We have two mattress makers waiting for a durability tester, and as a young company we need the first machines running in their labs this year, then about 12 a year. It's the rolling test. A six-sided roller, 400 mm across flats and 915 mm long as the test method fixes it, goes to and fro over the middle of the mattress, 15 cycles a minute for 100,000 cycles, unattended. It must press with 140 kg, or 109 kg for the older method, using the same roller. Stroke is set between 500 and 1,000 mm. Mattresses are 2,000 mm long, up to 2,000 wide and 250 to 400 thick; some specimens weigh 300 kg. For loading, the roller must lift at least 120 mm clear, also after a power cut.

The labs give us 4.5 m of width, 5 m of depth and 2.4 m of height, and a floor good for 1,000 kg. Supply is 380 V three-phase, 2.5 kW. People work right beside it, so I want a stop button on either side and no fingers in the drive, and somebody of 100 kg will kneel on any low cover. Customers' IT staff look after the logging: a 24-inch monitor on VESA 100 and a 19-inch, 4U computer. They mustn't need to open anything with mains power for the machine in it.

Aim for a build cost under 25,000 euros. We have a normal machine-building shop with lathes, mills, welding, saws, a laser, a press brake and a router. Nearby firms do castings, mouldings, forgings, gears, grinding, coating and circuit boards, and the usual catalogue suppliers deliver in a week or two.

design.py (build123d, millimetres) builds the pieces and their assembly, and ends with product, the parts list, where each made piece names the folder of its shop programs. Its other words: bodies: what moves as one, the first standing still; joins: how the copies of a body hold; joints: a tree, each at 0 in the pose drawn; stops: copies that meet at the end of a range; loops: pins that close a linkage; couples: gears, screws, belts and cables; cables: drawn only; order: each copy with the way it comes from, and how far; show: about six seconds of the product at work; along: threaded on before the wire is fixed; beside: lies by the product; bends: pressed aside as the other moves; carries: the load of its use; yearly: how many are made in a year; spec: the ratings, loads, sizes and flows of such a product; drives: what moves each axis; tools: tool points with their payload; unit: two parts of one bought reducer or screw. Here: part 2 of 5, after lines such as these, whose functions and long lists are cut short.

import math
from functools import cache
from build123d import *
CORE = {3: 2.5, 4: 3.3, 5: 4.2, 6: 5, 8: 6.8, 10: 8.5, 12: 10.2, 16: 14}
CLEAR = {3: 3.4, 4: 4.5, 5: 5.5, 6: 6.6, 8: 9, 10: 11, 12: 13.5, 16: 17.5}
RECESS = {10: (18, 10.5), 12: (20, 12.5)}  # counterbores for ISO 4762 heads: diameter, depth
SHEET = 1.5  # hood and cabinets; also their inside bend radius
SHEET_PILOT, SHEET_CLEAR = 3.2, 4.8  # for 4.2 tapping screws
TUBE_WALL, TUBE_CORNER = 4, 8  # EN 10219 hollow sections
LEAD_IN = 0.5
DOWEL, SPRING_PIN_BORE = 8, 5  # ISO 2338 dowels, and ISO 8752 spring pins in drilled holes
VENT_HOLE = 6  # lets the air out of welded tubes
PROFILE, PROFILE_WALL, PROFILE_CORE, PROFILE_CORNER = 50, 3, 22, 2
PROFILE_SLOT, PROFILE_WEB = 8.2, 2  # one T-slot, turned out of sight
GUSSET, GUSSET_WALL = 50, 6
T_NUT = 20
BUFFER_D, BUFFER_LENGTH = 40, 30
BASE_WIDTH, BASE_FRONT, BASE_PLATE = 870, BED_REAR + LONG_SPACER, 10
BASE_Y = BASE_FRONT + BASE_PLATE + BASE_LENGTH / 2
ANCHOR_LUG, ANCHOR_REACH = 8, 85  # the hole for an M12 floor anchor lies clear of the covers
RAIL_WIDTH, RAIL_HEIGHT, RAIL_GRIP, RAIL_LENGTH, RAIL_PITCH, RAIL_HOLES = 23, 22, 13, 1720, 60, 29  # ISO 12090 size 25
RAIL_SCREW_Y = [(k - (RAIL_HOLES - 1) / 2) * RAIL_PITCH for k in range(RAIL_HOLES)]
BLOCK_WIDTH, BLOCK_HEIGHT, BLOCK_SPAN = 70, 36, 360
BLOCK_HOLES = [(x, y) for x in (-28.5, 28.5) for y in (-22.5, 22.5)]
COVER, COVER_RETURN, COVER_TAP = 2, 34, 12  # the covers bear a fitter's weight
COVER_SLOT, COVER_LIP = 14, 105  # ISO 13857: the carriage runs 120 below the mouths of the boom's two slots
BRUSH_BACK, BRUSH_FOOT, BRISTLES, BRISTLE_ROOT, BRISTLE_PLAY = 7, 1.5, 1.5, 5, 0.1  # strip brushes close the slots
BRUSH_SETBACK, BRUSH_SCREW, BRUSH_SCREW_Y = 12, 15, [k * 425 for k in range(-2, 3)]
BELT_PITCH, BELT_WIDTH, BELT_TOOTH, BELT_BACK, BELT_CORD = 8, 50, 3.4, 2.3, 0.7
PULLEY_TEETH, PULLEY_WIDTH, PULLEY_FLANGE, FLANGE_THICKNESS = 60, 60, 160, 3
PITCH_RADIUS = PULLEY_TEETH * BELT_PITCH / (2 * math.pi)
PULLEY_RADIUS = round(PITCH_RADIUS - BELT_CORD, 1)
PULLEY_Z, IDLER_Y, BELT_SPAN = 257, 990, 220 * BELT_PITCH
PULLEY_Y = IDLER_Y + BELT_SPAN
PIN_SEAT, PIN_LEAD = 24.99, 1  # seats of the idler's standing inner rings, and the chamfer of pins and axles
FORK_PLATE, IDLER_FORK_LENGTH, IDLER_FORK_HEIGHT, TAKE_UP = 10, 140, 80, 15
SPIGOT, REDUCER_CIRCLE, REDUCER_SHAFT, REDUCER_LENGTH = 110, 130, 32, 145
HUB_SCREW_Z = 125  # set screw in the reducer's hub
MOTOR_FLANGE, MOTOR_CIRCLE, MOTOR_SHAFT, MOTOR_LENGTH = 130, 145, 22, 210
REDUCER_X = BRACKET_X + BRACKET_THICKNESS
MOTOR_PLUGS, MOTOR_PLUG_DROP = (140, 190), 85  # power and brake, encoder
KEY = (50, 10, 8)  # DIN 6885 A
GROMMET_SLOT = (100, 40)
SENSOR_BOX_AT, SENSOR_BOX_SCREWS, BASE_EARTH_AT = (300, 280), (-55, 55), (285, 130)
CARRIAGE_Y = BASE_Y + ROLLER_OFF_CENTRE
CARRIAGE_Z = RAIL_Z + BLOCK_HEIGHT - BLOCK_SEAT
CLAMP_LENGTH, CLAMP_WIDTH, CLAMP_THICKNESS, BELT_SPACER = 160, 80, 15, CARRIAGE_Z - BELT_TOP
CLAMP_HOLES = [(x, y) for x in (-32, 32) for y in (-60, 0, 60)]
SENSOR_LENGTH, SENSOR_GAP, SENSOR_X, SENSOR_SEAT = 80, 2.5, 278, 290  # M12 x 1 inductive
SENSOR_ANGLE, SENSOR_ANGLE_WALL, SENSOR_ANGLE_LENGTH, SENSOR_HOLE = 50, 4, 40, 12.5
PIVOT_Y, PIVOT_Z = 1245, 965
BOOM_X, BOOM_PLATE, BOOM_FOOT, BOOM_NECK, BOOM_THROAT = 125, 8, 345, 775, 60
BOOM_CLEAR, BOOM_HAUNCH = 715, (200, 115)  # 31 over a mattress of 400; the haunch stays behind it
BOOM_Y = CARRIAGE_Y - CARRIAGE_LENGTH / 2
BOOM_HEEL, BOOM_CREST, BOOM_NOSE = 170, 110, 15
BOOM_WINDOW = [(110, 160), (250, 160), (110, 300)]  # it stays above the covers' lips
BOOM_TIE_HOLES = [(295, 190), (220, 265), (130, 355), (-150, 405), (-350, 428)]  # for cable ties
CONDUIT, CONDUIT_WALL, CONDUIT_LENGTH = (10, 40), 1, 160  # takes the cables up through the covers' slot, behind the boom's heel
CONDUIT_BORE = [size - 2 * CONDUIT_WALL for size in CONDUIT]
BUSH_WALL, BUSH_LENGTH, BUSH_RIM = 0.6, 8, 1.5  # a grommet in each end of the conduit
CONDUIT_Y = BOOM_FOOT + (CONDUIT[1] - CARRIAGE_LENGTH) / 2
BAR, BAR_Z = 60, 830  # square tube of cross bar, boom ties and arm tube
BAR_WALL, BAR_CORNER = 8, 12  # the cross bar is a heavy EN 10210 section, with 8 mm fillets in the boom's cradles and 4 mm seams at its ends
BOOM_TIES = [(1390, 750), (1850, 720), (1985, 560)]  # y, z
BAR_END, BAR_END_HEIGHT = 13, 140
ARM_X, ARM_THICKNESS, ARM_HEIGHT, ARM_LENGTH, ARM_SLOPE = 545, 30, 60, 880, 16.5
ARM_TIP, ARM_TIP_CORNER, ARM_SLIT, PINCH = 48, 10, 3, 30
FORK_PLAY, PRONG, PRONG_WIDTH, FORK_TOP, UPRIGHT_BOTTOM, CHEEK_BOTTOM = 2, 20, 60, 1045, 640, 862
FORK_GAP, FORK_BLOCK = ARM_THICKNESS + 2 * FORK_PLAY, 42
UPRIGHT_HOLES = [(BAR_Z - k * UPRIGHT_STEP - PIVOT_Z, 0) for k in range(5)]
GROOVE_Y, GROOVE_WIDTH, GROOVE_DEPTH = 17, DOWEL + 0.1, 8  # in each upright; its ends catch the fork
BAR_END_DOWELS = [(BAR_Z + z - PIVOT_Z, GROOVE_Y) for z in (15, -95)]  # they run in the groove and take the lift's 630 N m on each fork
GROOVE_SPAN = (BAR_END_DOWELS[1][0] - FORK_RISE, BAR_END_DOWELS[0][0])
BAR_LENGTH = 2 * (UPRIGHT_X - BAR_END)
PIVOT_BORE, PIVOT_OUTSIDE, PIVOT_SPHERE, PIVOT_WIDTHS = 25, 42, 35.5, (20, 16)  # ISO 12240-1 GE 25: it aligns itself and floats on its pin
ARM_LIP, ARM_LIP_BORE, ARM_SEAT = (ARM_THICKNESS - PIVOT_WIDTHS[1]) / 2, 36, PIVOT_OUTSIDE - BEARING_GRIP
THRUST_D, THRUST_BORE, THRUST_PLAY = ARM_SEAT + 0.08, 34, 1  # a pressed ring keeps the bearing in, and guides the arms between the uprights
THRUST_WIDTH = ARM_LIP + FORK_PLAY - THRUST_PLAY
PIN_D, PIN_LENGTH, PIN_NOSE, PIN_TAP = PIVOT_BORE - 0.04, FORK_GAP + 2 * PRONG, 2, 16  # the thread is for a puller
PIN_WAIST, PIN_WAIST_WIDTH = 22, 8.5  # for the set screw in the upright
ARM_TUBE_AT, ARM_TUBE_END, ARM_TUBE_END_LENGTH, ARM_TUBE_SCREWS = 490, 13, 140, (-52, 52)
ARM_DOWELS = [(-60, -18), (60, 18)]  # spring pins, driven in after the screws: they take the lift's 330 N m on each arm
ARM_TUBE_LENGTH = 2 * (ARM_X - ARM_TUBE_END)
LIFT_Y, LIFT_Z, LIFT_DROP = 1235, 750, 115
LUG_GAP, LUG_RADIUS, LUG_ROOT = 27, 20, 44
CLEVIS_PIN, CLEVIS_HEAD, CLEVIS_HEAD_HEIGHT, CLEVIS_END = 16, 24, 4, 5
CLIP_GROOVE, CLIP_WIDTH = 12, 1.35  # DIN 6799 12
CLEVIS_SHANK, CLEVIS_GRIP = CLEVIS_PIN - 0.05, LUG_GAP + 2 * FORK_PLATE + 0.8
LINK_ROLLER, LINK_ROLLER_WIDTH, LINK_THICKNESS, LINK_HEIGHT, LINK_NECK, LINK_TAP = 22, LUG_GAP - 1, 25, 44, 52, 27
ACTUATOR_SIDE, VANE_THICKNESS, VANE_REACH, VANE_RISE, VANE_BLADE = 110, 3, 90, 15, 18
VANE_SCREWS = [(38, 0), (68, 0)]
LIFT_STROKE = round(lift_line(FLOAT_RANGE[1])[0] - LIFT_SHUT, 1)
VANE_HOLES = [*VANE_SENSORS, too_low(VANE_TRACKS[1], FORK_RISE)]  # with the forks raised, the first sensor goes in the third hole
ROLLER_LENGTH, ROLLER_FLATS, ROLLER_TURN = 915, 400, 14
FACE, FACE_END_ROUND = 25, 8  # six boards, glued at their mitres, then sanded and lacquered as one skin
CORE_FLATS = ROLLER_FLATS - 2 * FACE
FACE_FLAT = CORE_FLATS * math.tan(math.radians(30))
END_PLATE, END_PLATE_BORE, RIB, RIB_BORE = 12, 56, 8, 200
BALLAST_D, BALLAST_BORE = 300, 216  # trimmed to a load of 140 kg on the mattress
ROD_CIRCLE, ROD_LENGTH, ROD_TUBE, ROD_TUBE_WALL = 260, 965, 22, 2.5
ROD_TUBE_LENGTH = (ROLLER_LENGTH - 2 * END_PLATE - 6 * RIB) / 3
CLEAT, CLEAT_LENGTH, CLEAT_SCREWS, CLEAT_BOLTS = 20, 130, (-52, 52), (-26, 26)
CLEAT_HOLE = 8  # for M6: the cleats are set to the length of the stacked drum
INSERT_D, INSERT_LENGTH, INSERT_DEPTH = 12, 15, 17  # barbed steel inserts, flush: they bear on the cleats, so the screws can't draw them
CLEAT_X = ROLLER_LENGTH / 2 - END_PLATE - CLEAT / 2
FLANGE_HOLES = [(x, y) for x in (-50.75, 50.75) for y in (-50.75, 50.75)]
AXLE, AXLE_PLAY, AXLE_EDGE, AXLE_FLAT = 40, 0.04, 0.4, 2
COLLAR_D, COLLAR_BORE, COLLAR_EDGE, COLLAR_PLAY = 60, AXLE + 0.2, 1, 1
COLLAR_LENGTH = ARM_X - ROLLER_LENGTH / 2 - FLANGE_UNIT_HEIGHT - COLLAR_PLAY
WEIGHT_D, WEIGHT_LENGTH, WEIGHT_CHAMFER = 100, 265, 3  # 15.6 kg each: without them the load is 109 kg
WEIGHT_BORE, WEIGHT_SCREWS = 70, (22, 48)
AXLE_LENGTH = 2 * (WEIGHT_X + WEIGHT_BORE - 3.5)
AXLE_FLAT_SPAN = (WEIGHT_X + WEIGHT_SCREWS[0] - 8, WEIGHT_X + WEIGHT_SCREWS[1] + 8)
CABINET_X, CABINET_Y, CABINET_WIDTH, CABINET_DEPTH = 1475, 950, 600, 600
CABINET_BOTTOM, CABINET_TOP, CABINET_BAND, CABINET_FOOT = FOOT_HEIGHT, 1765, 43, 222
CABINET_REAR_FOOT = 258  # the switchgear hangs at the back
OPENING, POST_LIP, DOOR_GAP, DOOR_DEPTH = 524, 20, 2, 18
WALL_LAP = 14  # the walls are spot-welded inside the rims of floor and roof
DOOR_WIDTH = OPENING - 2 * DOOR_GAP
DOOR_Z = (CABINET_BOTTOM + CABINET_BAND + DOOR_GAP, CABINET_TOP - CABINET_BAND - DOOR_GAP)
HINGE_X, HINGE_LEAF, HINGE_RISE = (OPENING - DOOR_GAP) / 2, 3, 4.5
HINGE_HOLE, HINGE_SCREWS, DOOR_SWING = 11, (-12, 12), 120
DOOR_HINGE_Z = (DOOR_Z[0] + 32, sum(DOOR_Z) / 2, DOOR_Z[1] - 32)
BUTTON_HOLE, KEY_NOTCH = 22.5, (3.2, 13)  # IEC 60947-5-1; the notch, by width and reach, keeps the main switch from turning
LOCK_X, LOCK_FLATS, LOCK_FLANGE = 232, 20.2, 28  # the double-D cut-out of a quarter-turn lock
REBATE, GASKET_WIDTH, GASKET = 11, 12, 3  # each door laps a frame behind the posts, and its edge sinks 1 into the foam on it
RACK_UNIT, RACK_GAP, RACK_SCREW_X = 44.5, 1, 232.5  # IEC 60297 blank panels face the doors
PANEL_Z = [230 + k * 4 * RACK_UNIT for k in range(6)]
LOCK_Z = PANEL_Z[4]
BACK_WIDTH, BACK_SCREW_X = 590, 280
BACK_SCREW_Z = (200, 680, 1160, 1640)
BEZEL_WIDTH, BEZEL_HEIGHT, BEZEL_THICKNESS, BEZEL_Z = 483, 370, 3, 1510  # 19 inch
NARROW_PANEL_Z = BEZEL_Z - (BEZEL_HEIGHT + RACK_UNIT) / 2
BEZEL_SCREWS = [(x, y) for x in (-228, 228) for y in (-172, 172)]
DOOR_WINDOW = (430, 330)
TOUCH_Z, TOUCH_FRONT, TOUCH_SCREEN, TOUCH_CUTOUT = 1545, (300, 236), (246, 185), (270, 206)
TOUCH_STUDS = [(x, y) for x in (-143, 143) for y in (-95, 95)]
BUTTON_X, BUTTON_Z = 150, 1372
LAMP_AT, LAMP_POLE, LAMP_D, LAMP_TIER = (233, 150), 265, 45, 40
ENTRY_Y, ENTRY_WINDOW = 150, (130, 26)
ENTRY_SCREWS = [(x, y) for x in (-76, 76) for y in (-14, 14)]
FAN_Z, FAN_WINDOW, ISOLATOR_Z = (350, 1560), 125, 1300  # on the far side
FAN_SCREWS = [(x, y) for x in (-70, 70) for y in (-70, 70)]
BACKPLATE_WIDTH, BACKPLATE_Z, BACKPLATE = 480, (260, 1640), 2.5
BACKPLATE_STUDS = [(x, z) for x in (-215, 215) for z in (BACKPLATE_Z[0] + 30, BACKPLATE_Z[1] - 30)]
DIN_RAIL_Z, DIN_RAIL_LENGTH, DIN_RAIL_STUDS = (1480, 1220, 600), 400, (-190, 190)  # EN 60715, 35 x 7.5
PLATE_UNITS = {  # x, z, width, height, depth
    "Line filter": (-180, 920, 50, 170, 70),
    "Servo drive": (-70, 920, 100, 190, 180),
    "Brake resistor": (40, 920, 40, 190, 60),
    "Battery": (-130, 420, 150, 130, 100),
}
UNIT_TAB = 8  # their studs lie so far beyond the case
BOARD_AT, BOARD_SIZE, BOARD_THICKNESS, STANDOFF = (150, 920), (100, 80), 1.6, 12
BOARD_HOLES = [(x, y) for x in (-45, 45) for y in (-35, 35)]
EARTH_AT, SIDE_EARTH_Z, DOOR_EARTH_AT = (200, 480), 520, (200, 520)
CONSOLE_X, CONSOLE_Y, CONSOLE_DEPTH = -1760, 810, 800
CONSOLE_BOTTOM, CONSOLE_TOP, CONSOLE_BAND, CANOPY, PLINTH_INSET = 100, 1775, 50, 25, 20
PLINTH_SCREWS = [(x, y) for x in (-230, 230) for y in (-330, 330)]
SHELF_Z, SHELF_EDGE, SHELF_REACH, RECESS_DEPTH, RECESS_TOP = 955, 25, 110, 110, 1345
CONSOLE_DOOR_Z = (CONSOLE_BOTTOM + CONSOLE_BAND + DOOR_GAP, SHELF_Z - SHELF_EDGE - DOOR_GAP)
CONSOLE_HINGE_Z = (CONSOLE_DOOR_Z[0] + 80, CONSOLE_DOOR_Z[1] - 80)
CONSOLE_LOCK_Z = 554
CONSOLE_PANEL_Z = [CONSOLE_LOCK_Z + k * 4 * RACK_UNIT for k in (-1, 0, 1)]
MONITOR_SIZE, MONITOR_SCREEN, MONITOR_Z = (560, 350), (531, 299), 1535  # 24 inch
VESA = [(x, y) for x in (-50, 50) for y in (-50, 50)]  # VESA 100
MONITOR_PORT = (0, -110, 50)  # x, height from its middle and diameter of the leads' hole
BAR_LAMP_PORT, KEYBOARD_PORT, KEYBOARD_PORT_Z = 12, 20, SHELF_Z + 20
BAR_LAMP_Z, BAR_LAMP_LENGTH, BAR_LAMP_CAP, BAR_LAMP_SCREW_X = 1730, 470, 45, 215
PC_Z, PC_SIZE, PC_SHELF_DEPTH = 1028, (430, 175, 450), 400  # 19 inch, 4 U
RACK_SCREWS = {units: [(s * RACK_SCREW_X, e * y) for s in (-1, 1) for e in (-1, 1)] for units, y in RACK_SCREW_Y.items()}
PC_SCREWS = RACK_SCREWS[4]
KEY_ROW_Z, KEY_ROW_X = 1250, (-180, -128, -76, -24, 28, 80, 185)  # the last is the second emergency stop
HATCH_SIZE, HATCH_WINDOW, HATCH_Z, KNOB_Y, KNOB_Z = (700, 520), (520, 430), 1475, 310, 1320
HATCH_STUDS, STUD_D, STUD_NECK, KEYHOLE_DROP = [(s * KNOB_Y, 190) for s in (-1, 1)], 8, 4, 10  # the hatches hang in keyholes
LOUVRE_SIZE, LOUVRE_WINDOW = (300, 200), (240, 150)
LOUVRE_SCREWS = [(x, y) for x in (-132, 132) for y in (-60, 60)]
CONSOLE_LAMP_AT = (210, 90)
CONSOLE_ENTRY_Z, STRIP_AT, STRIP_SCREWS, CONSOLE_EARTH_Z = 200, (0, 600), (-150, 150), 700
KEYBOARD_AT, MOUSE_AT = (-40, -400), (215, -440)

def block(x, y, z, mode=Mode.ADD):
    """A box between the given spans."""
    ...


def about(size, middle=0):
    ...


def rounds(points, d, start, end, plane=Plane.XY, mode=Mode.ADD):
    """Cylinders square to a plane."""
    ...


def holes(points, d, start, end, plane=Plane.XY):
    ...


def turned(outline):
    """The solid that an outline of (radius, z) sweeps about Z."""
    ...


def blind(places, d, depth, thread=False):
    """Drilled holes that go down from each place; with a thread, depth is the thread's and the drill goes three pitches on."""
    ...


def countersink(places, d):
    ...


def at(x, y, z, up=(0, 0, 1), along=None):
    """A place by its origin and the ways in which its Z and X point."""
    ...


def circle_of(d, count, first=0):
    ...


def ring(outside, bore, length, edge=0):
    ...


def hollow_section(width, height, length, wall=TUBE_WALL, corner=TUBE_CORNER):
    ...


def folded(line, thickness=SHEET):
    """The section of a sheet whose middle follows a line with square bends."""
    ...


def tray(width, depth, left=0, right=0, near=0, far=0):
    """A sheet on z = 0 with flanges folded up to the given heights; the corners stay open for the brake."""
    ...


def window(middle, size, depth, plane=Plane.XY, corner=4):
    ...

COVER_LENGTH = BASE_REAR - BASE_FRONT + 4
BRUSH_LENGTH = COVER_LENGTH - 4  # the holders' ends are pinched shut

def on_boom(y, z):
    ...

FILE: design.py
@cache
def make_boom_plate():
    """A gooseneck that reaches over the mattress and cradles the cross bar."""
    front, back = about(BAR, PIVOT_Y)
    chin, knee, throat = on_boom(front - BOOM_NOSE, BOOM_CLEAR), on_boom(BOOM_Y - BOOM_HAUNCH[0], BOOM_CLEAR), on_boom(BOOM_Y, BOOM_CLEAR - BOOM_HAUNCH[1])
    crest, heel = on_boom(BOOM_Y + BOOM_CREST, BOOM_NECK), (BOOM_FOOT, BOOM_HEEL)
    with BuildPart() as part:
        with BuildSketch() as outline:
            Polygon((0, 0), (BOOM_FOOT, 0), heel, crest, on_boom(back, BAR_Z + BAR / 2 - BAR_CORNER), on_boom(back, BAR_Z - BAR / 2),
                    on_boom(front - BOOM_NOSE, BAR_Z - BAR / 2), chin, knee, throat, align=None)
            for corner in (throat, knee, chin, crest, heel):
                fillet(outline.vertices().sort_by_distance(corner)[0], BOOM_THROAT)
        extrude(amount=BOOM_PLATE)
        with BuildSketch() as opening:
            Polygon(*BOOM_WINDOW, align=None)
            fillet(opening.vertices(), 20)
        extrude(amount=BOOM_PLATE, mode=Mode.SUBTRACT)
        holes(BOOM_TIE_HOLES, 8, 0, BOOM_PLATE)
        holes([on_boom(*p) for p in VANE_HOLES], 12, 0, BOOM_PLATE)
    return part.part


@cache
def make_cable_conduit():
    with BuildPart() as part:
        with BuildSketch():
            RectangleRounded(*CONDUIT, 2 * CONDUIT_WALL)
            RectangleRounded(*CONDUIT_BORE, CONDUIT_WALL, mode=Mode.SUBTRACT)
        extrude(amount=CONDUIT_LENGTH)
    return part.part


def square_tube(length, wall=TUBE_WALL, corner=TUBE_CORNER):
    with BuildPart() as part:
        add(hollow_section(BAR, BAR, length, wall, corner))
        holes([(length / 4, 0)], VENT_HOLE, -BAR / 2, wall - BAR / 2, Plane.ZX)
    return part.part


@cache
def make_boom_tie():
    return square_tube(2 * BOOM_X)


@cache
def make_cross_bar():
    return square_tube(BAR_LENGTH, BAR_WALL, BAR_CORNER)


@cache
def make_arm_tube():
    return square_tube(ARM_TUBE_LENGTH)


BAR_END_MIDDLE = BAR_Z + (BAR - BAR_END_HEIGHT) / 2 - PIVOT_Z


@cache
def make_bar_end():
    with BuildPart() as part:
        with BuildSketch():
            with Locations((BAR_END_MIDDLE, 0)):
                RectangleRounded(BAR_END_HEIGHT, BAR, TUBE_CORNER)
        extrude(amount=BAR_END)
        holes(UPRIGHT_HOLES[:3], 12, 0, BAR_END)
        holes(BAR_END_DOWELS, DOWEL, 0, BAR_END)
    return part.part


def lug(reach):
    """Its root is welded to a tube; the eye, at the origin, takes a clevis pin."""
    with BuildPart() as part:
        with BuildSketch():
            Circle(LUG_RADIUS)
            Polygon((0, LUG_RADIUS), (-reach, LUG_ROOT / 2), (-reach, -LUG_ROOT / 2), (0, -LUG_RADIUS), align=None)
            Circle(CLEVIS_PIN / 2, mode=Mode.SUBTRACT)
        extrude(amount=FORK_PLATE)
    return part.part


@cache
def make_boom_lug():
    return lug(BOOM_TIES[0][0] - BAR / 2 - LIFT_Y)


@cache
def make_arm_lug():
    return lug(LIFT_DROP - BAR / 2)


def prong(bottom):
    """A flat bar along X, with the pivot at the origin and a round top; the two of a fork are reamed in line after welding."""
    with BuildPart() as part:
        with BuildSketch():
            with Locations((FORK_TOP - PIVOT_Z - PRONG_WIDTH / 2, 0)):
                Circle(PRONG_WIDTH / 2)
                Rectangle(FORK_TOP - PRONG_WIDTH / 2 - bottom, PRONG_WIDTH, align=(Align.MAX, Align.CENTER))
            Circle(PIVOT_BORE / 2, mode=Mode.SUBTRACT)
        extrude(amount=PRONG)
    return part.part


@cache
def make_upright():
    with BuildPart() as part:
        add(prong(UPRIGHT_BOTTOM))
        countersink([at(0, 0, PRONG)], PIVOT_BORE + 2 * LEAD_IN)
        holes(UPRIGHT_HOLES, CLEAR[12], 0, PRONG)
        holes(UPRIGHT_HOLES, RECESS[12][0], PRONG - RECESS[12][1], PRONG)
        holes([(PRONG / 2, 0)], 8, 0, PRONG_WIDTH / 2, Plane.ZX)
        with BuildSketch():
            SlotCenterPoint((sum(GROOVE_SPAN) / 2, GROOVE_Y), (GROOVE_SPAN[1], GROOVE_Y), GROOVE_WIDTH)
        extrude(amount=GROOVE_DEPTH, mode=Mode.SUBTRACT)
    return part.part


@cache
def make_cheek():
    return prong(CHEEK_BOTTOM)


@cache
def make_fork_block():
    with BuildPart() as part:
        block(about(FORK_BLOCK), about(PRONG_WIDTH), (0, FORK_GAP))
    return part.part


@cache
def make_pivot_pin():
    """It goes in nose first through the upright, whose set screw enters its waist."""
    r = PIN_D / 2
    with BuildPart() as part:
        add(turned([(0, 0), (r - LEAD_IN, 0), (r, -LEAD_IN), (r, PIN_NOSE - PIN_LENGTH), (r - PIN_NOSE, -PIN_LENGTH), (0, -PIN_LENGTH)]))
        with Locations((0, 0, -(PRONG + PIN_WAIST_WIDTH) / 2)):
            add(ring(2 * PIN_D, PIN_WAIST, PIN_WAIST_WIDTH), mode=Mode.SUBTRACT)
        blind([at(0, 0, 0)], 8, PIN_TAP, thread=True)
    return part.part


@cache
def make_thrust_ring():
    return ring(THRUST_D, THRUST_BORE, THRUST_WIDTH, LEAD_IN)


@cache
def make_arm():
    with BuildPart() as part:
        with BuildSketch() as outline:
            Rectangle(ARM_LENGTH + ARM_TIP, ARM_HEIGHT, align=(Align.MIN, Align.CENTER))
            fillet(outline.vertices().group_by(Axis.X)[-1], ARM_TIP_CORNER)
            Circle(ARM_HEIGHT / 2)
        extrude(amount=ARM_THICKNESS)
        holes([(0, 0)], ARM_LIP_BORE, 0, ARM_LIP)
        holes([(0, 0)], ARM_SEAT, ARM_LIP, ARM_THICKNESS)
        holes([(ARM_LENGTH, 0)], AXLE, 0, ARM_THICKNESS)
        countersink([at(0, 0, ARM_THICKNESS)], ARM_SEAT + 2 * LEAD_IN)
        countersink([at(ARM_LENGTH, 0, ARM_THICKNESS)], AXLE + 2 * LEAD_IN)
        screws = [(ARM_TUBE_AT + x, 0) for x in ARM_TUBE_SCREWS]
        holes([(ARM_TUBE_AT + x, y) for x, y in ARM_DOWELS], DOWEL, 0, ARM_THICKNESS)
        holes(screws, CLEAR[12], 0, ARM_THICKNESS)
        holes(screws, RECESS[12][0], ARM_THICKNESS - RECESS[12][1], ARM_THICKNESS)
        holes([(ARM_THICKNESS / 2, ARM_LENGTH + PINCH)], CLEAR[8], *about(ARM_HEIGHT), Plane.ZX)
        block((ARM_LENGTH, ARM_LENGTH + ARM_TIP), about(ARM_SLIT), (0, ARM_THICKNESS), Mode.SUBTRACT)
    return part.part


@cache
def make_arm_tube_end():
    with BuildPart() as part:
        with BuildSketch():
            RectangleRounded(ARM_TUBE_END_LENGTH, ARM_HEIGHT, TUBE_CORNER)
        extrude(amount=ARM_TUBE_END)
        holes([(x, 0) for x in ARM_TUBE_SCREWS], 12, 0, ARM_TUBE_END)
        holes(ARM_DOWELS, DOWEL, 0, ARM_TUBE_END)
    return part.part


LINK_SLOT = LINK_ROLLER + 0.2


@cache
def make_slotted_link():
    """The origin is the near end of the slot, which lifts the arms and is their lower stop."""
    with BuildPart() as part:
        with BuildSketch():
            with Locations((LIFT_STROKE, 0)):
                Circle(LINK_HEIGHT / 2)
                Rectangle(LIFT_STROKE + LINK_NECK, LINK_HEIGHT, align=(Align.MAX, Align.CENTER))
            with Locations((LIFT_STROKE / 2, 0)):
                SlotCenterToCenter(LIFT_STROKE, LINK_SLOT, mode=Mode.SUBTRACT)
        extrude(amount=LINK_THICKNESS / 2, both=True)
        blind([at(-LINK_NECK, 0, 0, (-1, 0, 0))], 16, LINK_TAP, thread=True)
    return part.part


@cache
def make_link_roller():
    return ring(LINK_ROLLER, CLEVIS_PIN, LINK_ROLLER_WIDTH, LEAD_IN)


@cache
def make_clevis_pin():
    head, shank, end = CLEVIS_HEAD / 2, CLEVIS_SHANK / 2, -CLEVIS_GRIP - CLIP_WIDTH - CLEVIS_END
    with BuildPart() as part:
        add(turned([(0, CLEVIS_HEAD_HEIGHT), (head - PIN_LEAD, CLEVIS_HEAD_HEIGHT), (head, CLEVIS_HEAD_HEIGHT - PIN_LEAD), (head, 0),
                    (shank, 0), (shank, end + PIN_LEAD), (shank - PIN_LEAD, end), (0, end)]))
        with Locations((0, 0, -CLEVIS_GRIP - CLIP_WIDTH)):
            add(ring(CLEVIS_HEAD, CLIP_GROOVE, CLIP_WIDTH), mode=Mode.SUBTRACT)
    return part.part


@cache
def make_vane():
    """It swings with the actuator, past the sensors for roller up and roller too low."""
    with BuildPart() as part:
        with BuildSketch():
            SlotCenterPoint((VANE_SCREWS[1][0] / 2, 0), VANE_SCREWS[1], VANE_BLADE)
            SlotCenterPoint(circle_of(VANE_REACH, 1, 180 + VANE_RISE)[0], (0, 0), VANE_BLADE)
        extrude(amount=VANE_THICKNESS)
        holes(VANE_SCREWS, CLEAR[5], 0, VANE_THICKNESS)
    return part.part


# ================================================================ Roller
@cache
def make_roller_face():
    """A bevelled board; each long edge carries half of a corner's round."""
    mitre = FACE_FLAT / 2
    with BuildPart() as part:
        with BuildSketch(Plane.YZ):
            RectangleRounded(FACE_FLAT + 2 * FACE, 4 * FACE, FACE, align=(Align.CENTER, Align.MAX))
        extrude(amount=ROLLER_LENGTH / 2, both=True)
        fillet([e for f in part.faces().filter_by(Axis.X) for e in f.edges()], FACE_END_ROUND)
    with BuildPart() as board:
        with BuildSketch(Plane.YZ):
            wide = mitre + 2 * FACE * math.tan(math.radians(30))
            Polygon((-mitre, 0), (mitre, 0), (wide, 2 * FACE), (-wide, 2 * FACE), align=None)
        extrude(amount=ROLLER_LENGTH, both=True)
        add(Pos(0, 0, FACE) * part.part, mode=Mode.INTERSECT)
        blind([at(s * CLEAT_X, y, 0, (0, 0, -1)) for s in (-1, 1) for y in CLEAT_SCREWS], INSERT_D, INSERT_DEPTH)
    return board.part


@cache
def make_cleat():
    with BuildPart() as part:
        block(about(CLEAT), about(CLEAT_LENGTH), (-CLEAT, 0))
        holes([(0, y) for y in CLEAT_SCREWS], CLEAT_HOLE, -CLEAT, 0)
        holes([(y, -CLEAT / 2) for y in CLEAT_BOLTS], 8, *about(CLEAT), Plane.YZ)
    return part.part


ROD_HOLES = circle_of(ROD_CIRCLE, 6, 30)
RIM_HOLES = [tuple(Vector((CORE_FLATS - CLEAT) / 2, y).rotate(Axis.Z, 60 * k))[:2] for k in range(6) for y in CLEAT_BOLTS]


def hexagon_plate(thickness, bore):
    with BuildPart() as part:
        with BuildSketch() as outline:
            RegularPolygon(CORE_FLATS / 2, 6, major_radius=False, rotation=30)
            fillet(outline.vertices(), 6)
            Circle(bore / 2, mode=Mode.SUBTRACT)
        extrude(amount=thickness)
        holes(ROD_HOLES, 16.5, 0, thickness)
    return part.part


@cache
def make_roller_end():
    with BuildPart() as part:
        add(hexagon_plate(END_PLATE, END_PLATE_BORE))
        holes(RIM_HOLES, CLEAR[8], 0, END_PLATE)
        holes(FLANGE_HOLES, 12, 0, END_PLATE)
    return part.part


@cache
def make_roller_rib():
    return hexagon_plate(RIB, RIB_BORE)


@cache
def make_ballast_disc():
    with BuildPart() as part:
        add(ring(BALLAST_D, BALLAST_BORE, RIB))
        holes(ROD_HOLES, 16.5, 0, RIB)
    return part.part


@cache
def make_rod_tube():
    return ring(ROD_TUBE, ROD_TUBE - 2 * ROD_TUBE_WALL, ROD_TUBE_LENGTH)


@cache
def make_axle():
    with BuildPart() as part:
        Cylinder((AXLE - AXLE_PLAY) / 2, AXLE_LENGTH)
        chamfer(part.edges().filter_by(GeomType.CIRCLE), AXLE_EDGE)
        for side in (-1, 1):  # sunk flats keep the weights on
            block((-AXLE / 2, AXLE_FLAT - AXLE / 2), about(AXLE), sorted(side * z for z in AXLE_FLAT_SPAN), Mode.SUBTRACT)
    return part.part


@cache
def make_collar():
    with BuildPart() as part:
        add(ring(COLLAR_D, COLLAR_BORE, COLLAR_LENGTH, COLLAR_EDGE))
        holes([(0, COLLAR_LENGTH / 2)], 8, -COLLAR_D / 2, 0, Plane.YZ)  # for a set screw
    return part.part


@cache
def make_end_weight():
    with BuildPart() as part:
        Cylinder(WEIGHT_D / 2, WEIGHT_LENGTH, align=(Align.CENTER, Align.CENTER, Align.MIN))
        chamfer(part.edges().filter_by(GeomType.CIRCLE), WEIGHT_CHAMFER)
        holes([(0, 0)], AXLE, 0, WEIGHT_BORE)
        countersink([at(0, 0, 0, (0, 0, -1))], AXLE + 2 * PIN_LEAD)
        holes([(0, z) for z in WEIGHT_SCREWS], 10, -WEIGHT_D / 2, 0, Plane.YZ)
    return part.part


# ================================================================ Cabinets
def hinge_holes(side, heights):
    return [(side, z + step) for z in heights for step in HINGE_SCREWS]


def side_wall(depth, bottom, top, hand, hinges=()):
    """A wall in the cabinet's own axes, on its right (hand = 1) or left, folded to a post at front and back."""
    x, y, lip = hand * (CABINET_WIDTH / 2 - 1.5 * SHEET), depth / 2 - 1.5 * SHEET, hand * (OPENING + SHEET) / 2
    reach = depth / 2 - SHEET - POST_LIP
    with BuildPart() as part:
        section = folded([(lip, -reach), (lip, -y), (x, -y), (x, y), (lip, y), (lip, reach)])
        extrude(Plane.XY.offset(bottom - WALL_LAP) * section, amount=top - bottom + 2 * WALL_LAP, dir=(0, 0, 1))
        holes([(hand * BACK_SCREW_X, z) for z in BACK_SCREW_Z], SHEET_PILOT, *about(SHEET, -y), Plane.XZ)
        if hinges:
            holes(hinge_holes(hand * (HINGE_X + HINGE_HOLE), hinges), SHEET_PILOT, *about(SHEET, y), Plane.XZ)
    return part.part


WALL_X = CABINET_WIDTH / 2 - SHEET  # outer face of the side walls
INNER_WIDTH = CABINET_WIDTH - 4 * SHEET
CABINET_SPAN, CONSOLE_SPAN = (CABINET_BOTTOM + CABINET_BAND, CABINET_TOP - CABINET_BAND), (CONSOLE_BOTTOM + CONSOLE_BAND, CONSOLE_TOP - CANOPY)


@cache
def make_cabinet_left_wall():
    return side_wall(CABINET_DEPTH, *CABINET_SPAN, -1)


@cache
def make_cabinet_right_wall():
    inside = Plane.YZ.offset(WALL_X - SHEET)
    with BuildPart() as part:
        add(side_wall(CABINET_DEPTH, *CABINET_SPAN, 1, DOOR_HINGE_Z))
        for z in FAN_Z:
            window((0, z), (FAN_WINDOW, FAN_WINDOW), SHEET, inside)
            holes([(u, z + v) for u, v in FAN_SCREWS], SHEET_PILOT, 0, SHEET, inside)
        with BuildSketch(inside):
            with Locations((0, ISOLATOR_Z)):
                Circle(BUTTON_HOLE / 2)
                Rectangle(*KEY_NOTCH, align=(Align.CENTER, Align.MIN))
        extrude(amount=SHEET, mode=Mode.SUBTRACT)
        holes([(0, SIDE_EARTH_Z)], 6, 0, SHEET, inside)
    return part.part


def pan(depth, height):
    return tray(CABINET_WIDTH, depth, height, height, height, height)


CABINET_FEET = [(x, y) for x in (-CABINET_FOOT, CABINET_FOOT) for y in (-CABINET_FOOT, CABINET_REAR_FOOT)]


@cache
def make_cabinet_floor():
    with BuildPart() as part:
        add(pan(CABINET_DEPTH, CABINET_BAND))
        holes(CABINET_FEET, CLEAR[16], 0, SHEET)
        window((0, ENTRY_Y), ENTRY_WINDOW, SHEET)
        holes([(x, ENTRY_Y + y) for x, y in ENTRY_SCREWS], SHEET_PILOT, 0, SHEET)
    return part.part


@cache
def make_cabinet_roof():
    with BuildPart() as part:
        add(pan(CABINET_DEPTH, CABINET_BAND))
        holes([(LAMP_AT[0], -LAMP_AT[1])], BUTTON_HOLE, 0, SHEET)
    return part.part


def back_sheet(bottom, top):
    with BuildPart() as part:
        with BuildSketch():
            with Locations((0, (bottom + top) / 2)):
                RectangleRounded(BACK_WIDTH, top - bottom - 1, 3)
        extrude(amount=SHEET)
        holes([(s * BACK_SCREW_X, z) for s in (-1, 1) for z in BACK_SCREW_Z], SHEET_CLEAR, 0, SHEET)
    return part.part


@cache
def make_cabinet_back():
    with BuildPart() as part:
        add(back_sheet(*CABINET_SPAN))
        holes(BACKPLATE_STUDS, 8, 0, SHEET)
    return part.part


def rebate(span, bottom, top):
    """A flat frame from wall to wall, behind the posts; a door of the given span shuts against it."""
    with BuildPart() as part:
        block(about(INNER_WIDTH), (bottom + SHEET, top), (0, SHEET))
        window((0, sum(span) / 2), (DOOR_WIDTH - 2 * REBATE, span[1] - span[0] - 2 * REBATE), SHEET)
    return part.part


@cache
def make_cabinet_rebate():
    return rebate(DOOR_Z, CABINET_BOTTOM, CABINET_TOP - SHEET)


@cache
def make_console_rebate():
    with BuildPart() as part:
        add(rebate(CONSOLE_DOOR_Z, CONSOLE_BOTTOM, SHELF_Z - SHELF_EDGE))
        block(about(OPENING - 6 * SHEET), (SHELF_Z - SHELF_EDGE, SHELF_Z - SHEET), (0, SHEET))
    return part.part


def rack_panel(units):
    with BuildPart() as part:
        with BuildSketch():
            RectangleRounded(BEZEL_WIDTH, units * RACK_UNIT - RACK_GAP, 2)
        extrude(amount=SHEET)
        holes(RACK_SCREWS[units], SHEET_CLEAR, 0, SHEET)
    return part.part


@cache
def make_blank_panel():
    return rack_panel(4)


@cache
def make_narrow_panel():
    return rack_panel(1)


@cache
def make_lock_panel():
    with BuildPart() as part:
        add(rack_panel(4))
        with BuildSketch():
            SlotCenterPoint((BEZEL_WIDTH / 2, 0), (LOCK_X, 0), LOCK_FLANGE + 2)
        extrude(amount=SHEET, mode=Mode.SUBTRACT)
    return part.part


def door(span, hand, hinges, lock, panels):
    """A tray whose face lies on z = 0; its X is the cabinet's, and its Y points down from the middle."""
    middle = sum(span) / 2
    with BuildPart() as part:
        add(tray(DOOR_WIDTH, span[1] - span[0], *[DOOR_DEPTH] * 4))
        holes([(x, middle - z) for x, z in hinge_holes(hand * (HINGE_X - HINGE_HOLE), hinges)], SHEET_PILOT, 0, SHEET)
        holes([(x, middle - z + y) for z in panels for x, y in RACK_SCREWS[4]], SHEET_PILOT, 0, SHEET)
        with BuildSketch():
            with Locations((-hand * LOCK_X, middle - lock)):
                Circle(BUTTON_HOLE / 2)
                Rectangle(LOCK_FLATS, LOCK_FLANGE, mode=Mode.INTERSECT)
        extrude(amount=SHEET, mode=Mode.SUBTRACT)
        holes([(hand * DOOR_EARTH_AT[0], middle - DOOR_EARTH_AT[1])], 6, 0, SHEET)
    return part.part


@cache
def make_cabinet_door():
    middle = sum(DOOR_Z) / 2 - BEZEL_Z
    with BuildPart() as part:
        add(door(DOOR_Z, 1, DOOR_HINGE_Z, LOCK_Z, PANEL_Z))
        holes([(x, sum(DOOR_Z) / 2 - NARROW_PANEL_Z + y) for x, y in RACK_SCREWS[1]], SHEET_PILOT, 0, SHEET)
        window((0, middle), DOOR_WINDOW, SHEET, corner=10)
        holes([(x, middle + y) for x, y in BEZEL_SCREWS], SHEET_PILOT, 0, SHEET)
    return part.part


@cache
def make_bezel():
    with BuildPart() as part:
        with BuildSketch():
            RectangleRounded(BEZEL_WIDTH, BEZEL_HEIGHT, 5)
        extrude(amount=BEZEL_THICKNESS)
        window((0, TOUCH_Z - BEZEL_Z), TOUCH_CUTOUT, BEZEL_THICKNESS, corner=2)
        holes([(x, TOUCH_Z - BEZEL_Z + y) for x, y in TOUCH_STUDS], CLEAR[4], 0, BEZEL_THICKNESS)
        holes([(s * BUTTON_X, BUTTON_Z - BEZEL_Z) for s in (-1, 1)], BUTTON_HOLE, 0, BEZEL_THICKNESS)
        holes(BEZEL_SCREWS, SHEET_CLEAR, 0, BEZEL_THICKNESS)
    return part.part


DIN_RAIL_HOLES = [(x, z) for z in DIN_RAIL_Z for x in DIN_RAIL_STUDS]
UNIT_HOLES = [(x, z + s * (height / 2 + UNIT_TAB)) for x, z, _, height, _ in PLATE_UNITS.values() for s in (-1, 1)]
STANDOFF_HOLES = [(BOARD_AT[0] + x, BOARD_AT[1] + y) for x, y in BOARD_HOLES]


@cache
def make_backplate():
    with BuildPart() as part:
        with BuildSketch():
            with Locations((0, sum(BACKPLATE_Z) / 2)):
                RectangleRounded(BACKPLATE_WIDTH, BACKPLATE_Z[1] - BACKPLATE_Z[0], 5)
        extrude(amount=-BACKPLATE)
        holes(BACKPLATE_STUDS, CLEAR[8], -BACKPLATE, 0)
        holes(DIN_RAIL_HOLES + UNIT_HOLES, 4, -BACKPLATE, 0)
        holes(STANDOFF_HOLES, 4.2, -BACKPLATE, 0)
        holes([EARTH_AT], 6, -BACKPLATE, 0)
    return part.part


@cache
def make_lift_board():
    """Two relays reverse the lift's motor."""
    with BuildPart() as part:
        with BuildSketch():
            Rectangle(*BOARD_SIZE)
        extrude(amount=BOARD_THICKNESS)
        holes(BOARD_HOLES, 3.2, 0, BOARD_THICKNESS)
    return part.part


def console_wall(hand, hinges=()):
    inside = Plane.YZ.offset(hand * (WALL_X - SHEET / 2) - SHEET / 2)
    with BuildPart() as part:
        add(side_wall(CONSOLE_DEPTH, *CONSOLE_SPAN, hand, hinges))
        window((0, HATCH_Z), HATCH_WINDOW, SHEET, inside, 10)
        holes([(s * KNOB_Y, KNOB_Z) for s in (-1, 1)], 8.7, 0, SHEET, inside)
        with BuildSketch(inside):
            with Locations([(u, HATCH_Z + v + KEYHOLE_DROP) for u, v in HATCH_STUDS]):
                Circle(STUD_D / 2 + 0.5)
                with Locations((0, 0.2 - KEYHOLE_DROP / 2)):
                    SlotCenterToCenter(KEYHOLE_DROP, STUD_NECK + 0.4, rotation=90)
        extrude(amount=SHEET, mode=Mode.SUBTRACT)
        if hinges:
            holes([(0, CONSOLE_EARTH_Z)], 6, 0, SHEET, inside)
    return part.part


@cache
def make_console_left_wall():
    return console_wall(-1, CONSOLE_HINGE_Z)


@cache
def make_console_right_wall():
    return console_wall(1)


@cache
def make_console_floor():
    with BuildPart() as part:
        add(pan(CONSOLE_DEPTH, CONSOLE_BAND))
        holes(PLINTH_SCREWS, SHEET_CLEAR, 0, SHEET)
    return part.part


@cache
def make_plinth():
    with BuildPart() as part:
        add(tray(CABINET_WIDTH - 2 * PLINTH_INSET, CONSOLE_DEPTH - 2 * PLINTH_INSET, *[CONSOLE_BOTTOM] * 4))
        holes(PLINTH_SCREWS, SHEET_PILOT, 0, SHEET)
    return part.part


@cache
def make_canopy():
    with BuildPart() as part:
        add(pan(CONSOLE_DEPTH, CANOPY))
        holes([(CONSOLE_LAMP_AT[0], -CONSOLE_LAMP_AT[1])], BUTTON_HOLE, 0, SHEET)
    return part.part


@cache
def make_console_back():
    with BuildPart() as part:
        add(back_sheet(*CONSOLE_SPAN))
        window((0, CONSOLE_ENTRY_Z), ENTRY_WINDOW, SHEET)
        holes([(x, CONSOLE_ENTRY_Z + y) for x, y in ENTRY_SCREWS], SHEET_PILOT, 0, SHEET)
        holes([(STRIP_AT[0] + x, STRIP_AT[1]) for x in STRIP_SCREWS], SHEET_PILOT, 0, SHEET)
    return part.part


@cache
def make_console_door():
    return door(CONSOLE_DOOR_Z, -1, CONSOLE_HINGE_Z, CONSOLE_LOCK_Z, CONSOLE_PANEL_Z)


MONITOR_PANEL_Z = (RECESS_TOP + CONSOLE_TOP - CANOPY) / 2
KEY_PANEL_Z = (SHELF_Z + RECESS_TOP) / 2


@cache
def make_monitor_panel():
    with BuildPart() as part:
        add(tray(OPENING, CONSOLE_TOP - CANOPY - RECESS_TOP, POST_LIP, POST_LIP, far=RECESS_DEPTH - SHEET))
        holes([(x, MONITOR_PANEL_Z - MONITOR_Z + y) for x, y in VESA], CLEAR[4], 0, SHEET)
        holes([(MONITOR_PORT[0], MONITOR_PANEL_Z - MONITOR_Z - MONITOR_PORT[1])], MONITOR_PORT[2], 0, SHEET)
        holes([(s * BAR_LAMP_SCREW_X, MONITOR_PANEL_Z - BAR_LAMP_Z) for s in (-1, 1)], CLEAR[4], 0, SHEET)
        holes([(0, MONITOR_PANEL_Z - BAR_LAMP_Z)], BAR_LAMP_PORT, 0, SHEET)
    return part.part


@cache
def make_key_panel():
    middle = KEY_PANEL_Z - PC_Z - PC_SIZE[1] / 2
    with BuildPart() as part:
        add(tray(INNER_WIDTH, RECESS_TOP - SHELF_Z, POST_LIP, POST_LIP))
        window((0, middle), (PC_SIZE[0] + 4, PC_SIZE[1] + 4), SHEET, corner=1)
        holes([(x, middle + y) for x, y in PC_SCREWS], SHEET_PILOT, 0, SHEET)
        holes([(x, KEY_PANEL_Z - KEY_ROW_Z) for x in KEY_ROW_X], BUTTON_HOLE, 0, SHEET)
        holes([(MOUSE_AT[0], KEY_PANEL_Z - KEYBOARD_PORT_Z)], KEYBOARD_PORT, 0, SHEET)
    return part.part


@cache
def make_keyboard_shelf():
    with BuildPart() as part:
        add(tray(OPENING, SHELF_REACH + RECESS_DEPTH, SHELF_EDGE, SHELF_EDGE, far=SHELF_EDGE))
    return part.part


@cache
def make_computer_shelf():
    with BuildPart() as part:
        add(tray(INNER_WIDTH, PC_SHELF_DEPTH, *[SHELF_EDGE] * 4))
    return part.part

@cache
def make_hatch():
    with BuildPart() as part:
        with BuildSketch():
            RectangleRounded(*HATCH_SIZE, 5)
        extrude(amount=SHEET)
        window((0, 0), LOUVRE_WINDOW, SHEET)
        holes(LOUVRE_SCREWS, SHEET_PILOT, 0, SHEET)
        holes([(s * KNOB_Y, KNOB_Z - HATCH_Z) for s in (-1, 1)], CLEAR[6], 0, SHEET)
        holes(HATCH_STUDS, STUD_D, 0, SHEET)
    return part.part


# ================================================================ Standard parts
HEX_KEY = {3: 2.5, 4: 3, 5: 4, 6: 5, 8: 6, 10: 8, 12: 10}
CAP_HEAD = {4: 7, 5: 8.5, 6: 10, 8: 13, 10: 16, 12: 18}
BUTTON_HEAD = {5: (9.5, 2.75), 8: (14, 4.4), 10: (17.5, 5.5)}
FLATS = {4: 7, 6: 10, 8: 13, 10: 16, 12: 18, 16: 24}
NUT_HEIGHT = {4: 3.2, 6: 5.2, 8: 6.8, 10: 8.4, 16: 14.8}
BOLT_HEAD = {10: 6.4, 12: 7.5}


def hexagon(flats, start, end, mode=Mode.ADD):
    with BuildSketch(Plane.XY.offset(start)) as outline:
        RegularPolygon(flats / 2, 6, major_radius=False)
    extrude(outline.sketch, amount=end - start, mode=mode)


def screw(head, d, length, key=0):
    """A head's outline, from its top down, on a plain shank."""
    with BuildPart() as part:
        add(turned([(0, head[0][1]), *head, (d / 2, head[-1][1]), (d / 2, 0.6 - length), (d / 2 - 0.6, -length), (0, -length)]))
        if key:
            hexagon(key, head[0][1] - 0.4 * d, head[0][1], Mode.SUBTRACT)
    return part.part


@cache
def cap_screw(d, length):
    r = CAP_HEAD[d] / 2
    return screw([(r - d / 10, d), (r, 0.9 * d), (r, 0)], d, length, HEX_KEY[d])


@cache
def button_screw(d, length):
    across, high = BUTTON_HEAD[d]
    return screw([(0.36 * d, high), (0.45 * across, 0.4 * high), (across / 2, 0.15 * high), (across / 2, 0)], d, length, 0.6 * d)


@cache
def sunk_screw(d, length):
    return screw([(1.12 * d, 0), (d / 2 + 0.01, -0.62 * d)], d, length, HEX_KEY[d] - 1)


@cache
def pan_screw(d, length):
    return screw([(0.53 * d, 0.8 * d), (0.93 * d, 0.36 * d), (0.93 * d, 0)], d, length, 0.5 * d)


@cache
def hex_bolt(d, length):
    with BuildPart() as part:
        rounds([(0, 0)], d, -length, 0)
        hexagon(FLATS[d], 0, BOLT_HEAD[d])
    return part.part


@cache
def set_screw(d, length):
    with BuildPart() as part:
        add(turned([(0, 0), (d / 2, 0), (d / 2, 0.6 - length), (d / 2 - 0.6, -length), (0, -length)]))
        hexagon(d / 2, -d / 2, 0, Mode.SUBTRACT)
    return part.part


@cache
def tapping_screw():
    with BuildPart() as part:
        add(turned([(0, 3.4), (2.6, 3.4), (4, 2), (4, 0), (2.1, 0), (2.1, -6.1), (0.4, -9.5), (0, -9.5)]))
        block(about(4), about(0.9), (1.8, 4), Mode.SUBTRACT)
        block(about(0.9), about(4), (1.8, 4), Mode.SUBTRACT)
    return part.part


@cache
def nut(d, height=0, nylon=False):
    height = height or NUT_HEIGHT[d]
    with BuildPart() as part:
        hexagon(FLATS[d], 0, height)
        if nylon:
            rounds([(0, 0)], 0.9 * FLATS[d], height, height + 0.3 * d)
        holes([(0, 0)], d, 0, 2 * d)
    return part.part


@cache
def plain(d, start, end, bore=0):
    """Rods, dowels, studs, washers and bearing rings."""
    with BuildPart() as part:
        rounds([(0, 0)], d, start, end)
        if bore:
            holes([(0, 0)], bore, start, end)
    return part.part


@cache
def e_clip():
    with BuildPart() as part:
        add(plain(23, 0, 1.3, CLIP_GROOVE))
        block((0, 12), about(0.85 * CLIP_GROOVE), (0, 1.3), Mode.SUBTRACT)
    return part.part


@cache
def clinch_nut():
    return turned([(3, -0.9), (4.35, -0.9), (4.35, 0), (5.5, 0), (5.5, 4), (3, 4)])


@cache
def keyhole_stud():
    """Self-clinching, flush with the sheet's outer face; its neck hangs in the keyhole."""
    r, neck, head = STUD_D / 2, STUD_NECK / 2, -SHEET - 0.5
    return turned([(0, SHEET), (r, SHEET), (r, 0), (neck, 0), (neck, head), (r - 0.25, head), (r - 0.25, head - 1.5), (0, head - 1.5)])


@cache
def make_t_nut(d=8, pitch=0, length=T_NUT):
    """The origin lies in the profile's face; with a pitch it has two threads."""
    with BuildPart() as part:
        block(about(length), about(T_NUT), (-10, -PROFILE_WALL))
        block(about(length), about(PROFILE_SLOT - 0.4), (-PROFILE_WALL, -PROFILE_WALL / 2))
        holes([(x, 0) for x in set(about(pitch))], d, -10, 0)
    return part.part


@cache
def make_gusset():
    with BuildPart() as part:
        with BuildSketch(Plane.XZ):
            Polygon((0, 0), (GUSSET, 0), (GUSSET, -GUSSET_WALL), (GUSSET_WALL, -GUSSET), (0, -GUSSET), align=None)
        extrude(amount=16, both=True)
        block((GUSSET_WALL, GUSSET), about(24), (-GUSSET, -GUSSET_WALL), Mode.SUBTRACT)
        holes([(GUSSET / 2, 0)], CLEAR[8], -GUSSET_WALL, 0)
        holes([(0, -GUSSET / 2)], CLEAR[8], 0, GUSSET_WALL, Plane.YZ)
    return part.part


@cache
def make_end_cap():
    """Its peg's barbs are drawn as a plain tight peg"""
    with BuildPart() as part:
        with BuildSketch():
            RectangleRounded(PROFILE, PROFILE, PROFILE_CORNER)
        extrude(amount=3)
        rounds([(0, 0)], CORE[10] + 0.1, -12, 0)
    return part.part


@cache
def make_foot(d, height, anchor=False):
    with BuildPart() as part:
        add(turned([(0, 0), (25, 0), (25, 6), (13, 12), (d / 2, 12), (d / 2, height), (0, height)]))
        hexagon(FLATS[d], 12, 20)
        if anchor:
            block((-ANCHOR_REACH - 20, 25), about(50), (0, ANCHOR_LUG))
            holes([(-ANCHOR_REACH, 0)], CLEAR[12], 0, ANCHOR_LUG)
    return part.part


# ================================================================ Bought units of the machine
def rail_section(play):
    half, groove = RAIL_WIDTH / 2 + play, RAIL_WIDTH / 2 - 3 + play
    side = [(half, 0), (half, 7), (groove, 10), (groove, 13), (half, 16), (half, RAIL_HEIGHT - 2 + play), (half - 2, RAIL_HEIGHT + play)]
    with BuildSketch(Plane.XZ) as section:
        Polygon(*side, *[(-x, z) for x, z in side[::-1]], align=None)
    return section.sketch


@cache
def make_guide_rail():
    with BuildPart() as part:
        extrude(rail_section(0), amount=RAIL_LENGTH / 2, both=True)
        holes([(0, y) for y in RAIL_SCREW_Y], 7, 0, RAIL_GRIP)
        holes([(0, y) for y in RAIL_SCREW_Y], 11, RAIL_GRIP, RAIL_HEIGHT)
    return part.part


@cache
def make_guide_block():
    with BuildPart() as part:
        block(about(BLOCK_WIDTH), about(58), (BLOCK_HEIGHT - 14, BLOCK_HEIGHT))
        block(about(47), about(84), (5.5, BLOCK_HEIGHT - 2))
        extrude(rail_section(0.05), amount=50, both=True, mode=Mode.SUBTRACT)
        holes(BLOCK_HOLES, 8, 0, BLOCK_HEIGHT)
    return part.part


@cache
def make_buffer():
    return turned([(0, BUFFER_LENGTH), (BUFFER_D / 2 - 6, BUFFER_LENGTH), (BUFFER_D / 2, 6), (BUFFER_D / 2, 0), (4, 0), (4, -BASE_PLATE), (0, -BASE_PLATE)])


@cache
def make_brush_holder():
    """It lies on a lip's return, and its X points into the slot."""
    with BuildPart() as part:
        block((BRUSH_SETBACK - COVER_RETURN, 0), about(COVER_LENGTH), (0, BRUSH_FOOT))
        block((-BRUSH_BACK, 0), about(COVER_LENGTH), (0, BRUSH_BACK))
        block((-BRISTLE_ROOT, 0), about(BRUSH_LENGTH), about(BRISTLES, BRUSH_BACK / 2), Mode.SUBTRACT)
        holes([(-BRUSH_SCREW, y) for y in BRUSH_SCREW_Y], SHEET_CLEAR, 0, BRUSH_FOOT)
    return part.part


@cache
def make_brush(conduit):
    """The bristles meet in the middle of the slot, and part round the boom and its conduit; they are drawn as one sheet"""
    tips = BRUSH_SETBACK + COVER_SLOT / 2 - BRISTLE_PLAY
    runners = [(BOOM_PLATE, BOOM_FOOT, BOOM_Y + BOOM_FOOT / 2)]  # width, length and middle
    if conduit:
        runners.append((*CONDUIT, CARRIAGE_Y + CONDUIT_Y))
    with BuildPart() as part:
        block((-BRISTLE_ROOT, tips), about(BRUSH_LENGTH), about(BRISTLES))
        for width, length, y in runners:
            block((tips - width / 2, tips), about(length + 2, y - BASE_Y), about(BRISTLES), Mode.SUBTRACT)
    return part.part


@cache
def make_conduit_grommet():
    with BuildPart() as part:
        slab(CONDUIT, 2 * CONDUIT_WALL, 0, BUSH_RIM)
        slab(CONDUIT_BORE, CONDUIT_WALL, -BUSH_LENGTH, 0)
        slab([size - 2 * BUSH_WALL for size in CONDUIT_BORE], CONDUIT_WALL, -BUSH_LENGTH, BUSH_RIM, Mode.SUBTRACT)
        fillet(part.faces().sort_by(Axis.Z)[-1].inner_wires()[0].edges(), BUSH_WALL)
    return part.part


def on_belt(along, inward):
    """A point of the belt, by its way along the cords from the top of the drive pulley, and its depth under the teeth's roots."""
    wrap, radius = math.pi * PITCH_RADIUS, PULLEY_RADIUS - inward
    half, along = divmod(along % (2 * (BELT_SPAN + wrap)), BELT_SPAN + wrap)
    turn = max(along - BELT_SPAN, 0) / PITCH_RADIUS
    x, y = -min(along, BELT_SPAN) - radius * math.sin(turn), radius * math.cos(turn)
    return (-BELT_SPAN - x, -y) if half else (x, y)


def tooth(play=0):
    return [(-2.5 - play, 0), (-1.6 - play, BELT_TOOTH + play), (1.6 + play, BELT_TOOTH + play), (2.5 + play, 0)]


@cache
def make_belt():
    """Its two ends meet in the clamp; the round teeth are drawn straight"""
    teeth = 2 * BELT_SPAN // BELT_PITCH + PULLEY_TEETH
    with BuildPart() as part:
        with BuildSketch():
            with Locations((-BELT_SPAN / 2, 0)):
                SlotCenterToCenter(BELT_SPAN, 2 * (PULLEY_RADIUS + BELT_BACK))
            Polygon(*[on_belt(k * BELT_PITCH + s, depth) for k in range(teeth) for s, depth in tooth()], align=None, mode=Mode.SUBTRACT)
        extrude(amount=BELT_WIDTH / 2, both=True)
    return part.part


@cache
def make_drive_pulley():
    half = PULLEY_WIDTH / 2
    with BuildPart() as part:
        with BuildSketch():
            Circle(PULLEY_RADIUS)
            with PolarLocations(0, PULLEY_TEETH):
                Polygon(*[(PULLEY_RADIUS - depth, s) for s, depth in tooth(0.3)], align=None, mode=Mode.SUBTRACT)
        extrude(amount=half, both=True)
        for side in (-1, 1):
            rounds([(0, 0)], PULLEY_FLANGE, side * (half - FLANGE_THICKNESS), side * half)
            add(plain(120, side * half, side * 8, 64), mode=Mode.SUBTRACT)
        holes([(0, 0)], REDUCER_SHAFT, -half, half)
        block((0, REDUCER_SHAFT / 2 + 3.3), about(KEY[1]), (-half, half), Mode.SUBTRACT)
    return part.part


@cache
def make_belt_clamp():
    first = (PULLEY_Y - CARRIAGE_Y) % BELT_PITCH - CLAMP_LENGTH / 2 - BELT_PITCH
    with BuildPart() as part:
        block(about(CLAMP_WIDTH), about(CLAMP_LENGTH), (-CLAMP_THICKNESS, 0))
        with BuildSketch(Plane.YZ):
            with Locations([(first + k * BELT_PITCH, 0) for k in range(CLAMP_LENGTH // BELT_PITCH + 2)]):
                Polygon(*[(s, -depth) for s, depth in tooth(0.1)], align=None)
        extrude(amount=BELT_WIDTH / 2 + 1, both=True, mode=Mode.SUBTRACT)
        holes(CLAMP_HOLES, 6, -CLAMP_THICKNESS, 0)
    return part.part


@cache
def make_key():
    with BuildPart() as part:
        with BuildSketch(Plane.YZ.offset(REDUCER_SHAFT / 2 - 5)):
            SlotOverall(*KEY[:2], rotation=90)
        extrude(amount=KEY[2])
    return part.part


def square(size, corner, start, end, mode=Mode.ADD):
    slab((size, size), corner, start, end, mode)


def slab(size, corner, start, end, mode=Mode.ADD, middle=(0, 0)):
    with BuildSketch(Plane.XY.offset(start)) as outline:
        with Locations(middle):
            RectangleRounded(*size, corner)
    extrude(outline.sketch, amount=end - start, mode=mode)


REDUCER_HOLES, MOTOR_HOLES = circle_of(REDUCER_CIRCLE, 4, 45), circle_of(MOTOR_CIRCLE, 4, 45)
SHAFT_END = 2 - PULLEY_WIDTH / 2 - REDUCER_X


@cache
def make_reducer():
    with BuildPart() as part:
        rounds([(0, 0)], SPIGOT - 0.02, -12, 110)
        square(115, 10, 0, 16)
        square(MOTOR_FLANGE, 12, 110, REDUCER_LENGTH)
        holes([(0, 0)], 40.1, -12, 60)
        holes([(0, 0)], 44, 60, REDUCER_LENGTH)
        holes([(0, 0)], SPIGOT, REDUCER_LENGTH - 7, REDUCER_LENGTH)
        holes([(HUB_SCREW_Z, 0)], 9, 0, MOTOR_FLANGE, Plane.ZX)
        holes(REDUCER_HOLES, 8, 0, 16)
        holes(MOTOR_HOLES, 8, REDUCER_LENGTH - 18, REDUCER_LENGTH)
    return part.part


@cache
def make_reducer_output():
    with BuildPart() as part:
        rounds([(0, 0)], REDUCER_SHAFT - 0.02, SHAFT_END, 0)
        rounds([(0, 0)], 40, PULLEY_WIDTH / 2 - REDUCER_X, 59)
        holes([(0, 0)], 13, 40, 59)
        holes([(0, 0)], 10, SHAFT_END, SHAFT_END + 24)
        add(Pos(0, 0, -REDUCER_X) * make_key(), mode=Mode.SUBTRACT)
    return part.part


@cache
def make_reducer_input():
    with BuildPart() as part:
        rounds([(0, 0)], 12, 42, 61)
        rounds([(0, 0)], 43, 61, REDUCER_LENGTH - 8)
        holes([(0, 0)], MOTOR_SHAFT, REDUCER_LENGTH - 58, REDUCER_LENGTH)
        holes([(HUB_SCREW_Z, 0)], 8, 0, MOTOR_SHAFT, Plane.ZX)
        block((0, MOTOR_SHAFT / 2 + 3.3), about(8), (REDUCER_LENGTH - 58, REDUCER_LENGTH), Mode.SUBTRACT)
    return part.part


@cache
def make_servo_motor():
    with BuildPart() as part:
        with BuildSketch() as outline:
            Rectangle(MOTOR_FLANGE, MOTOR_FLANGE)
            chamfer(outline.vertices(), 40)
        extrude(amount=MOTOR_LENGTH - 35)
        square(MOTOR_FLANGE, 12, 0, 12)
        rounds([(0, 0)], SPIGOT - 0.02, -6, 0)
        rounds([(0, 0)], 100, 0, MOTOR_LENGTH)
        for z in MOTOR_PLUGS:
            block(about(26), (-MOTOR_PLUG_DROP, -40), about(26, z))
            rounds([(-MOTOR_PLUG_DROP, z)], 25, -45, 16, Plane.YZ)
        holes([(0, 0)], MOTOR_SHAFT + 0.1, -6, 170)
        holes([(0, 0)], 71, 19, 131)
        holes(MOTOR_HOLES, CLEAR[8], 0, 12)
    return part.part


@cache
def make_servo_rotor():
    with BuildPart() as part:
        rounds([(0, 0)], MOTOR_SHAFT, -55, 168)
        rounds([(0, 0)], 70, 20, 130)
        block((0, MOTOR_SHAFT / 2 + 3), about(8), (-52, -12))
    return part.part


@cache
def make_grommet():
    with BuildPart() as part:
        for grow, start, end, mode in ((8, 0, 2, Mode.ADD), (0, -BASE_PLATE, 0, Mode.ADD), (3, -BASE_PLATE - 2, -BASE_PLATE, Mode.ADD), (-6, -BASE_PLATE - 2, 2, Mode.SUBTRACT)):
            with BuildSketch(Plane.XY.offset(start)):
                SlotOverall(GROMMET_SLOT[0] + grow, GROMMET_SLOT[1] + grow)
            extrude(amount=end - start, mode=mode)
    return part.part


@cache
def make_round_grommet(d):
    r = d / 2
    return turned([(r - 2, 2), (r + 3, 2), (r + 3, 0), (r, 0), (r, -SHEET), (r + 1, -SHEET), (r + 1, -SHEET - 2), (r - 2, -SHEET - 2)])


SENSOR_COLLAR = CARRIAGE_Z - SENSOR_GAP - SENSOR_SEAT + SENSOR_ANGLE_WALL


@cache
def make_sensor():
    """Its rear nut is drawn as part of the barrel"""
    with BuildPart() as part:
        rounds([(0, 0)], 12, -SENSOR_LENGTH, 0)
        hexagon(17, -SENSOR_COLLAR - 5, -SENSOR_COLLAR)
    return part.part


SOCKETS, SENSOR_BOX_DEPTH, PLUG_LENGTH = [(x, y) for y in (-30, 0, 30) for x in (-13, 13)], 28, 30


@cache
def make_sensor_box():
    with BuildPart() as part:
        slab((56, 130), 6, 0, SENSOR_BOX_DEPTH)
        rounds(SOCKETS, 15, 0, SENSOR_BOX_DEPTH + PLUG_LENGTH)
        holes([(0, y) for y in SENSOR_BOX_SCREWS], CLEAR[5], 0, SENSOR_BOX_DEPTH)
    return part.part
